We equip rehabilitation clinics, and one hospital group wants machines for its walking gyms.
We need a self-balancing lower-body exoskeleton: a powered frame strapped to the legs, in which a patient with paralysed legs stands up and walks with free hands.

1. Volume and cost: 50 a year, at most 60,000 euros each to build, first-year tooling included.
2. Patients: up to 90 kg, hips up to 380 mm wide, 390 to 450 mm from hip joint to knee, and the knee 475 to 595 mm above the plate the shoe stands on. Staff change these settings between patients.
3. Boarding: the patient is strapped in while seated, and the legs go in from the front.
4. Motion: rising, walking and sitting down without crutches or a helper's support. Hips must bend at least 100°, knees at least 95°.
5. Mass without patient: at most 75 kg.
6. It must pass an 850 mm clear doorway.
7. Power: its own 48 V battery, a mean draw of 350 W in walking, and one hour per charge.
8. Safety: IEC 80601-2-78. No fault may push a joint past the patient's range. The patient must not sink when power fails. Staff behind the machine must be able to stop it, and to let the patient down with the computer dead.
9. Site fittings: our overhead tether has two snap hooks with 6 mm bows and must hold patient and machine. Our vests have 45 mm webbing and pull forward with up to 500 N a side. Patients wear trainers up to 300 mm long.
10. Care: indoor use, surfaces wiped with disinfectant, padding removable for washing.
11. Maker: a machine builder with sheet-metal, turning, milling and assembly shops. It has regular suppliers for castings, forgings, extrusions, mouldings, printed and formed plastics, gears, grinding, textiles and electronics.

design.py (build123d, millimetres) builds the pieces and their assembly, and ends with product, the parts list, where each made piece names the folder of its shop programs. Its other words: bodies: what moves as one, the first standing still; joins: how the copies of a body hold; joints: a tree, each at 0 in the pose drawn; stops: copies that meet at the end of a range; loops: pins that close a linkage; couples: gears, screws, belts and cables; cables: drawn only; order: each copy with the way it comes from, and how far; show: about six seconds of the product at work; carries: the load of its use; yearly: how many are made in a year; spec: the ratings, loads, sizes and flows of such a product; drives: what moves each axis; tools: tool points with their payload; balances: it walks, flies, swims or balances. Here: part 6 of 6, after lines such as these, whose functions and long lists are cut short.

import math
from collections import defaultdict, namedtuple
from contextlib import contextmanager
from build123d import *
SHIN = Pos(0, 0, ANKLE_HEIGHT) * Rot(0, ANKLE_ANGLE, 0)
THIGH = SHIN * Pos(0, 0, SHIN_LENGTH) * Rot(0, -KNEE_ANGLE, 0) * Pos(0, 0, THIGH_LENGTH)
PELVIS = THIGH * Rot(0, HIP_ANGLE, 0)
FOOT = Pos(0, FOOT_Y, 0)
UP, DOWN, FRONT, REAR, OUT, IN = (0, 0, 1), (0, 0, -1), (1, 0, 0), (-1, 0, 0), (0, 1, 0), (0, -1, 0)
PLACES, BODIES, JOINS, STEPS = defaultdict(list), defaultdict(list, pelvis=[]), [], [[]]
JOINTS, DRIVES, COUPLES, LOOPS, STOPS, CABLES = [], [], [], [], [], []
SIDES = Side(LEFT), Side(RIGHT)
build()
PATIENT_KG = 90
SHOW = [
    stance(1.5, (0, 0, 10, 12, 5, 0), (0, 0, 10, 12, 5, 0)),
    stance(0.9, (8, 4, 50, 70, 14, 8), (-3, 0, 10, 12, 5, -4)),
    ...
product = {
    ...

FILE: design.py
    # Rails: 48 V 40 A from the battery (6 mm2) through the main fuse and the contactor, then 30 A fused to each leg; the computer keeps the sum of the drives under 40 A.
    #   48 V 2 A through the power button for all logic, 1 A fused to each leg; 24 V 0.3 A (stop chain, coils) and 12 V 3 A (computer) from the power board; 5 V 0.5 A on each drive board.
    # A relay charges the drives through 100 ohm before the contactor closes. Above 56 V a chopper puts the two dump resistors (7.5 ohm, 420 W) across them; sitting down gives back 240 W for 2 s.
    #   Each resistor has a 5 A fuse. The computer reads the chopper's output and stops if it stays on; each resistor's thermal switch lies in the stop chain, and drops the contactor by itself.
    # Trunk, one a leg, from the power board through the back, thigh and calf drive boards: two cores of 4 mm2 on XT60 plugs, and a signal cable (AWG 24, plugs for 3 A) with logic supply, stop line, brake release and CAN FD.
    #   Every node takes CAN FD at 1 and 5 Mbit/s: one frame of set points and seven answers each millisecond load a leg's bus to 60 %. A TVS array guards the pair at both signal plugs of each drive board.
    # Back drive board: abduction and rotation. Thigh drive board: flexion and knee. Calf drive board: both ankle screws; it feeds the foot board with CAN FD and fused 5 V.
    # Each motor has a servo module (15 A, 30 A peak) and a phase cable on an MR30 plug (15 A, 30 A peak): 3 x 2 mm2 at hip and knee (10 A, 24 A peak), 3 x 0.75 mm2 at the ankle (3.5 A, 7 A peak).
    # Its signal cable carries thermistor, encoders and brake (48 V 0.17 A behind a 0.5 A fuse of its own, switched by a transistor).
    # The shin's inertial unit and the ankle's pitch encoder (5 V) go to the calf board's sensor plugs; four load cells, read together 1000 times a second, and the subtalar encoder (3.3 V) go to the foot board.
    # The pelvis's inertial unit, keypad, hand control and vest sensor go to the computer, which enables relay and contactor and reads its mirror contact.
    # The battery reports cell voltages, current and temperature on the computer's third CAN port, so that the patient is sat down before its protection trips.
    # The charge socket goes to the battery and to the power board, which holds the contactor open while the charger is plugged in.
    # Both stop buttons lie in series in two channels, each latched by a self-holding relay: one drops the contactor, the other takes safe torque off from every module, and all twelve brakes close.
    #   Letting go of a button starts nothing: the relays pull in only on a fresh reset pulse, which is keyed on the hand control. There is no fan; each drive board's lamp is for service, with the cover off.
    # Rescue: with the tether taking the weight, the release button frees all twelve brakes for as long as it is held (2 A), and the patient is let down onto a seat.
    #   It needs no computer, drive, contactor or main fuse: it is fed through 3 A straight from the battery or, if that is flat, from the charger.
    # Plug housings go on after a cable has been threaded through the hollow shafts. The drive boards are all alike, so some of their sockets stay empty.
    "cables": CABLES,
    "order": STEPS[0],
    "show": SHOW,
    # The patient stands on the foot plates and is held by cuffs, knee pads and a vest, which is worn and buckles to the strap rails; the mass is put at the pelvis
    "tools": [{"on": "Back shell-1", "at": SIDES[0].point(PELVIS, (0, 0, 100)), "payload_kg": PATIENT_KG}],
    "carries": [{"on": ["Foot frame-1", "Foot frame-2"], "newtons": 10 * PATIENT_KG}],
    # Watts are the mean draw in walking, an estimate; about 40 W of it stay in the back (7 in the pack) and leave through shell and rails.
    # Loads: a thigh and a knee in standing up, the whole on the tether, and the vest's pull.
    "spec": {"grams": 75000, "volts": 48, "watts": 350, "run_hours": 1, "loads": [
        {"on": f"{piece}-{k}", "newtons": newtons, "way": SIDES[0].way(place, way)} for k in (1, 2)
        for piece, newtons, place, way in (("Cuff shell", 450, THIGH, REAR), ("Knee plate", 600, SHIN, FRONT), ("Tether eye", 850, FOOT, UP), ("Strap rail", 500, PELVIS, FRONT))]},
}
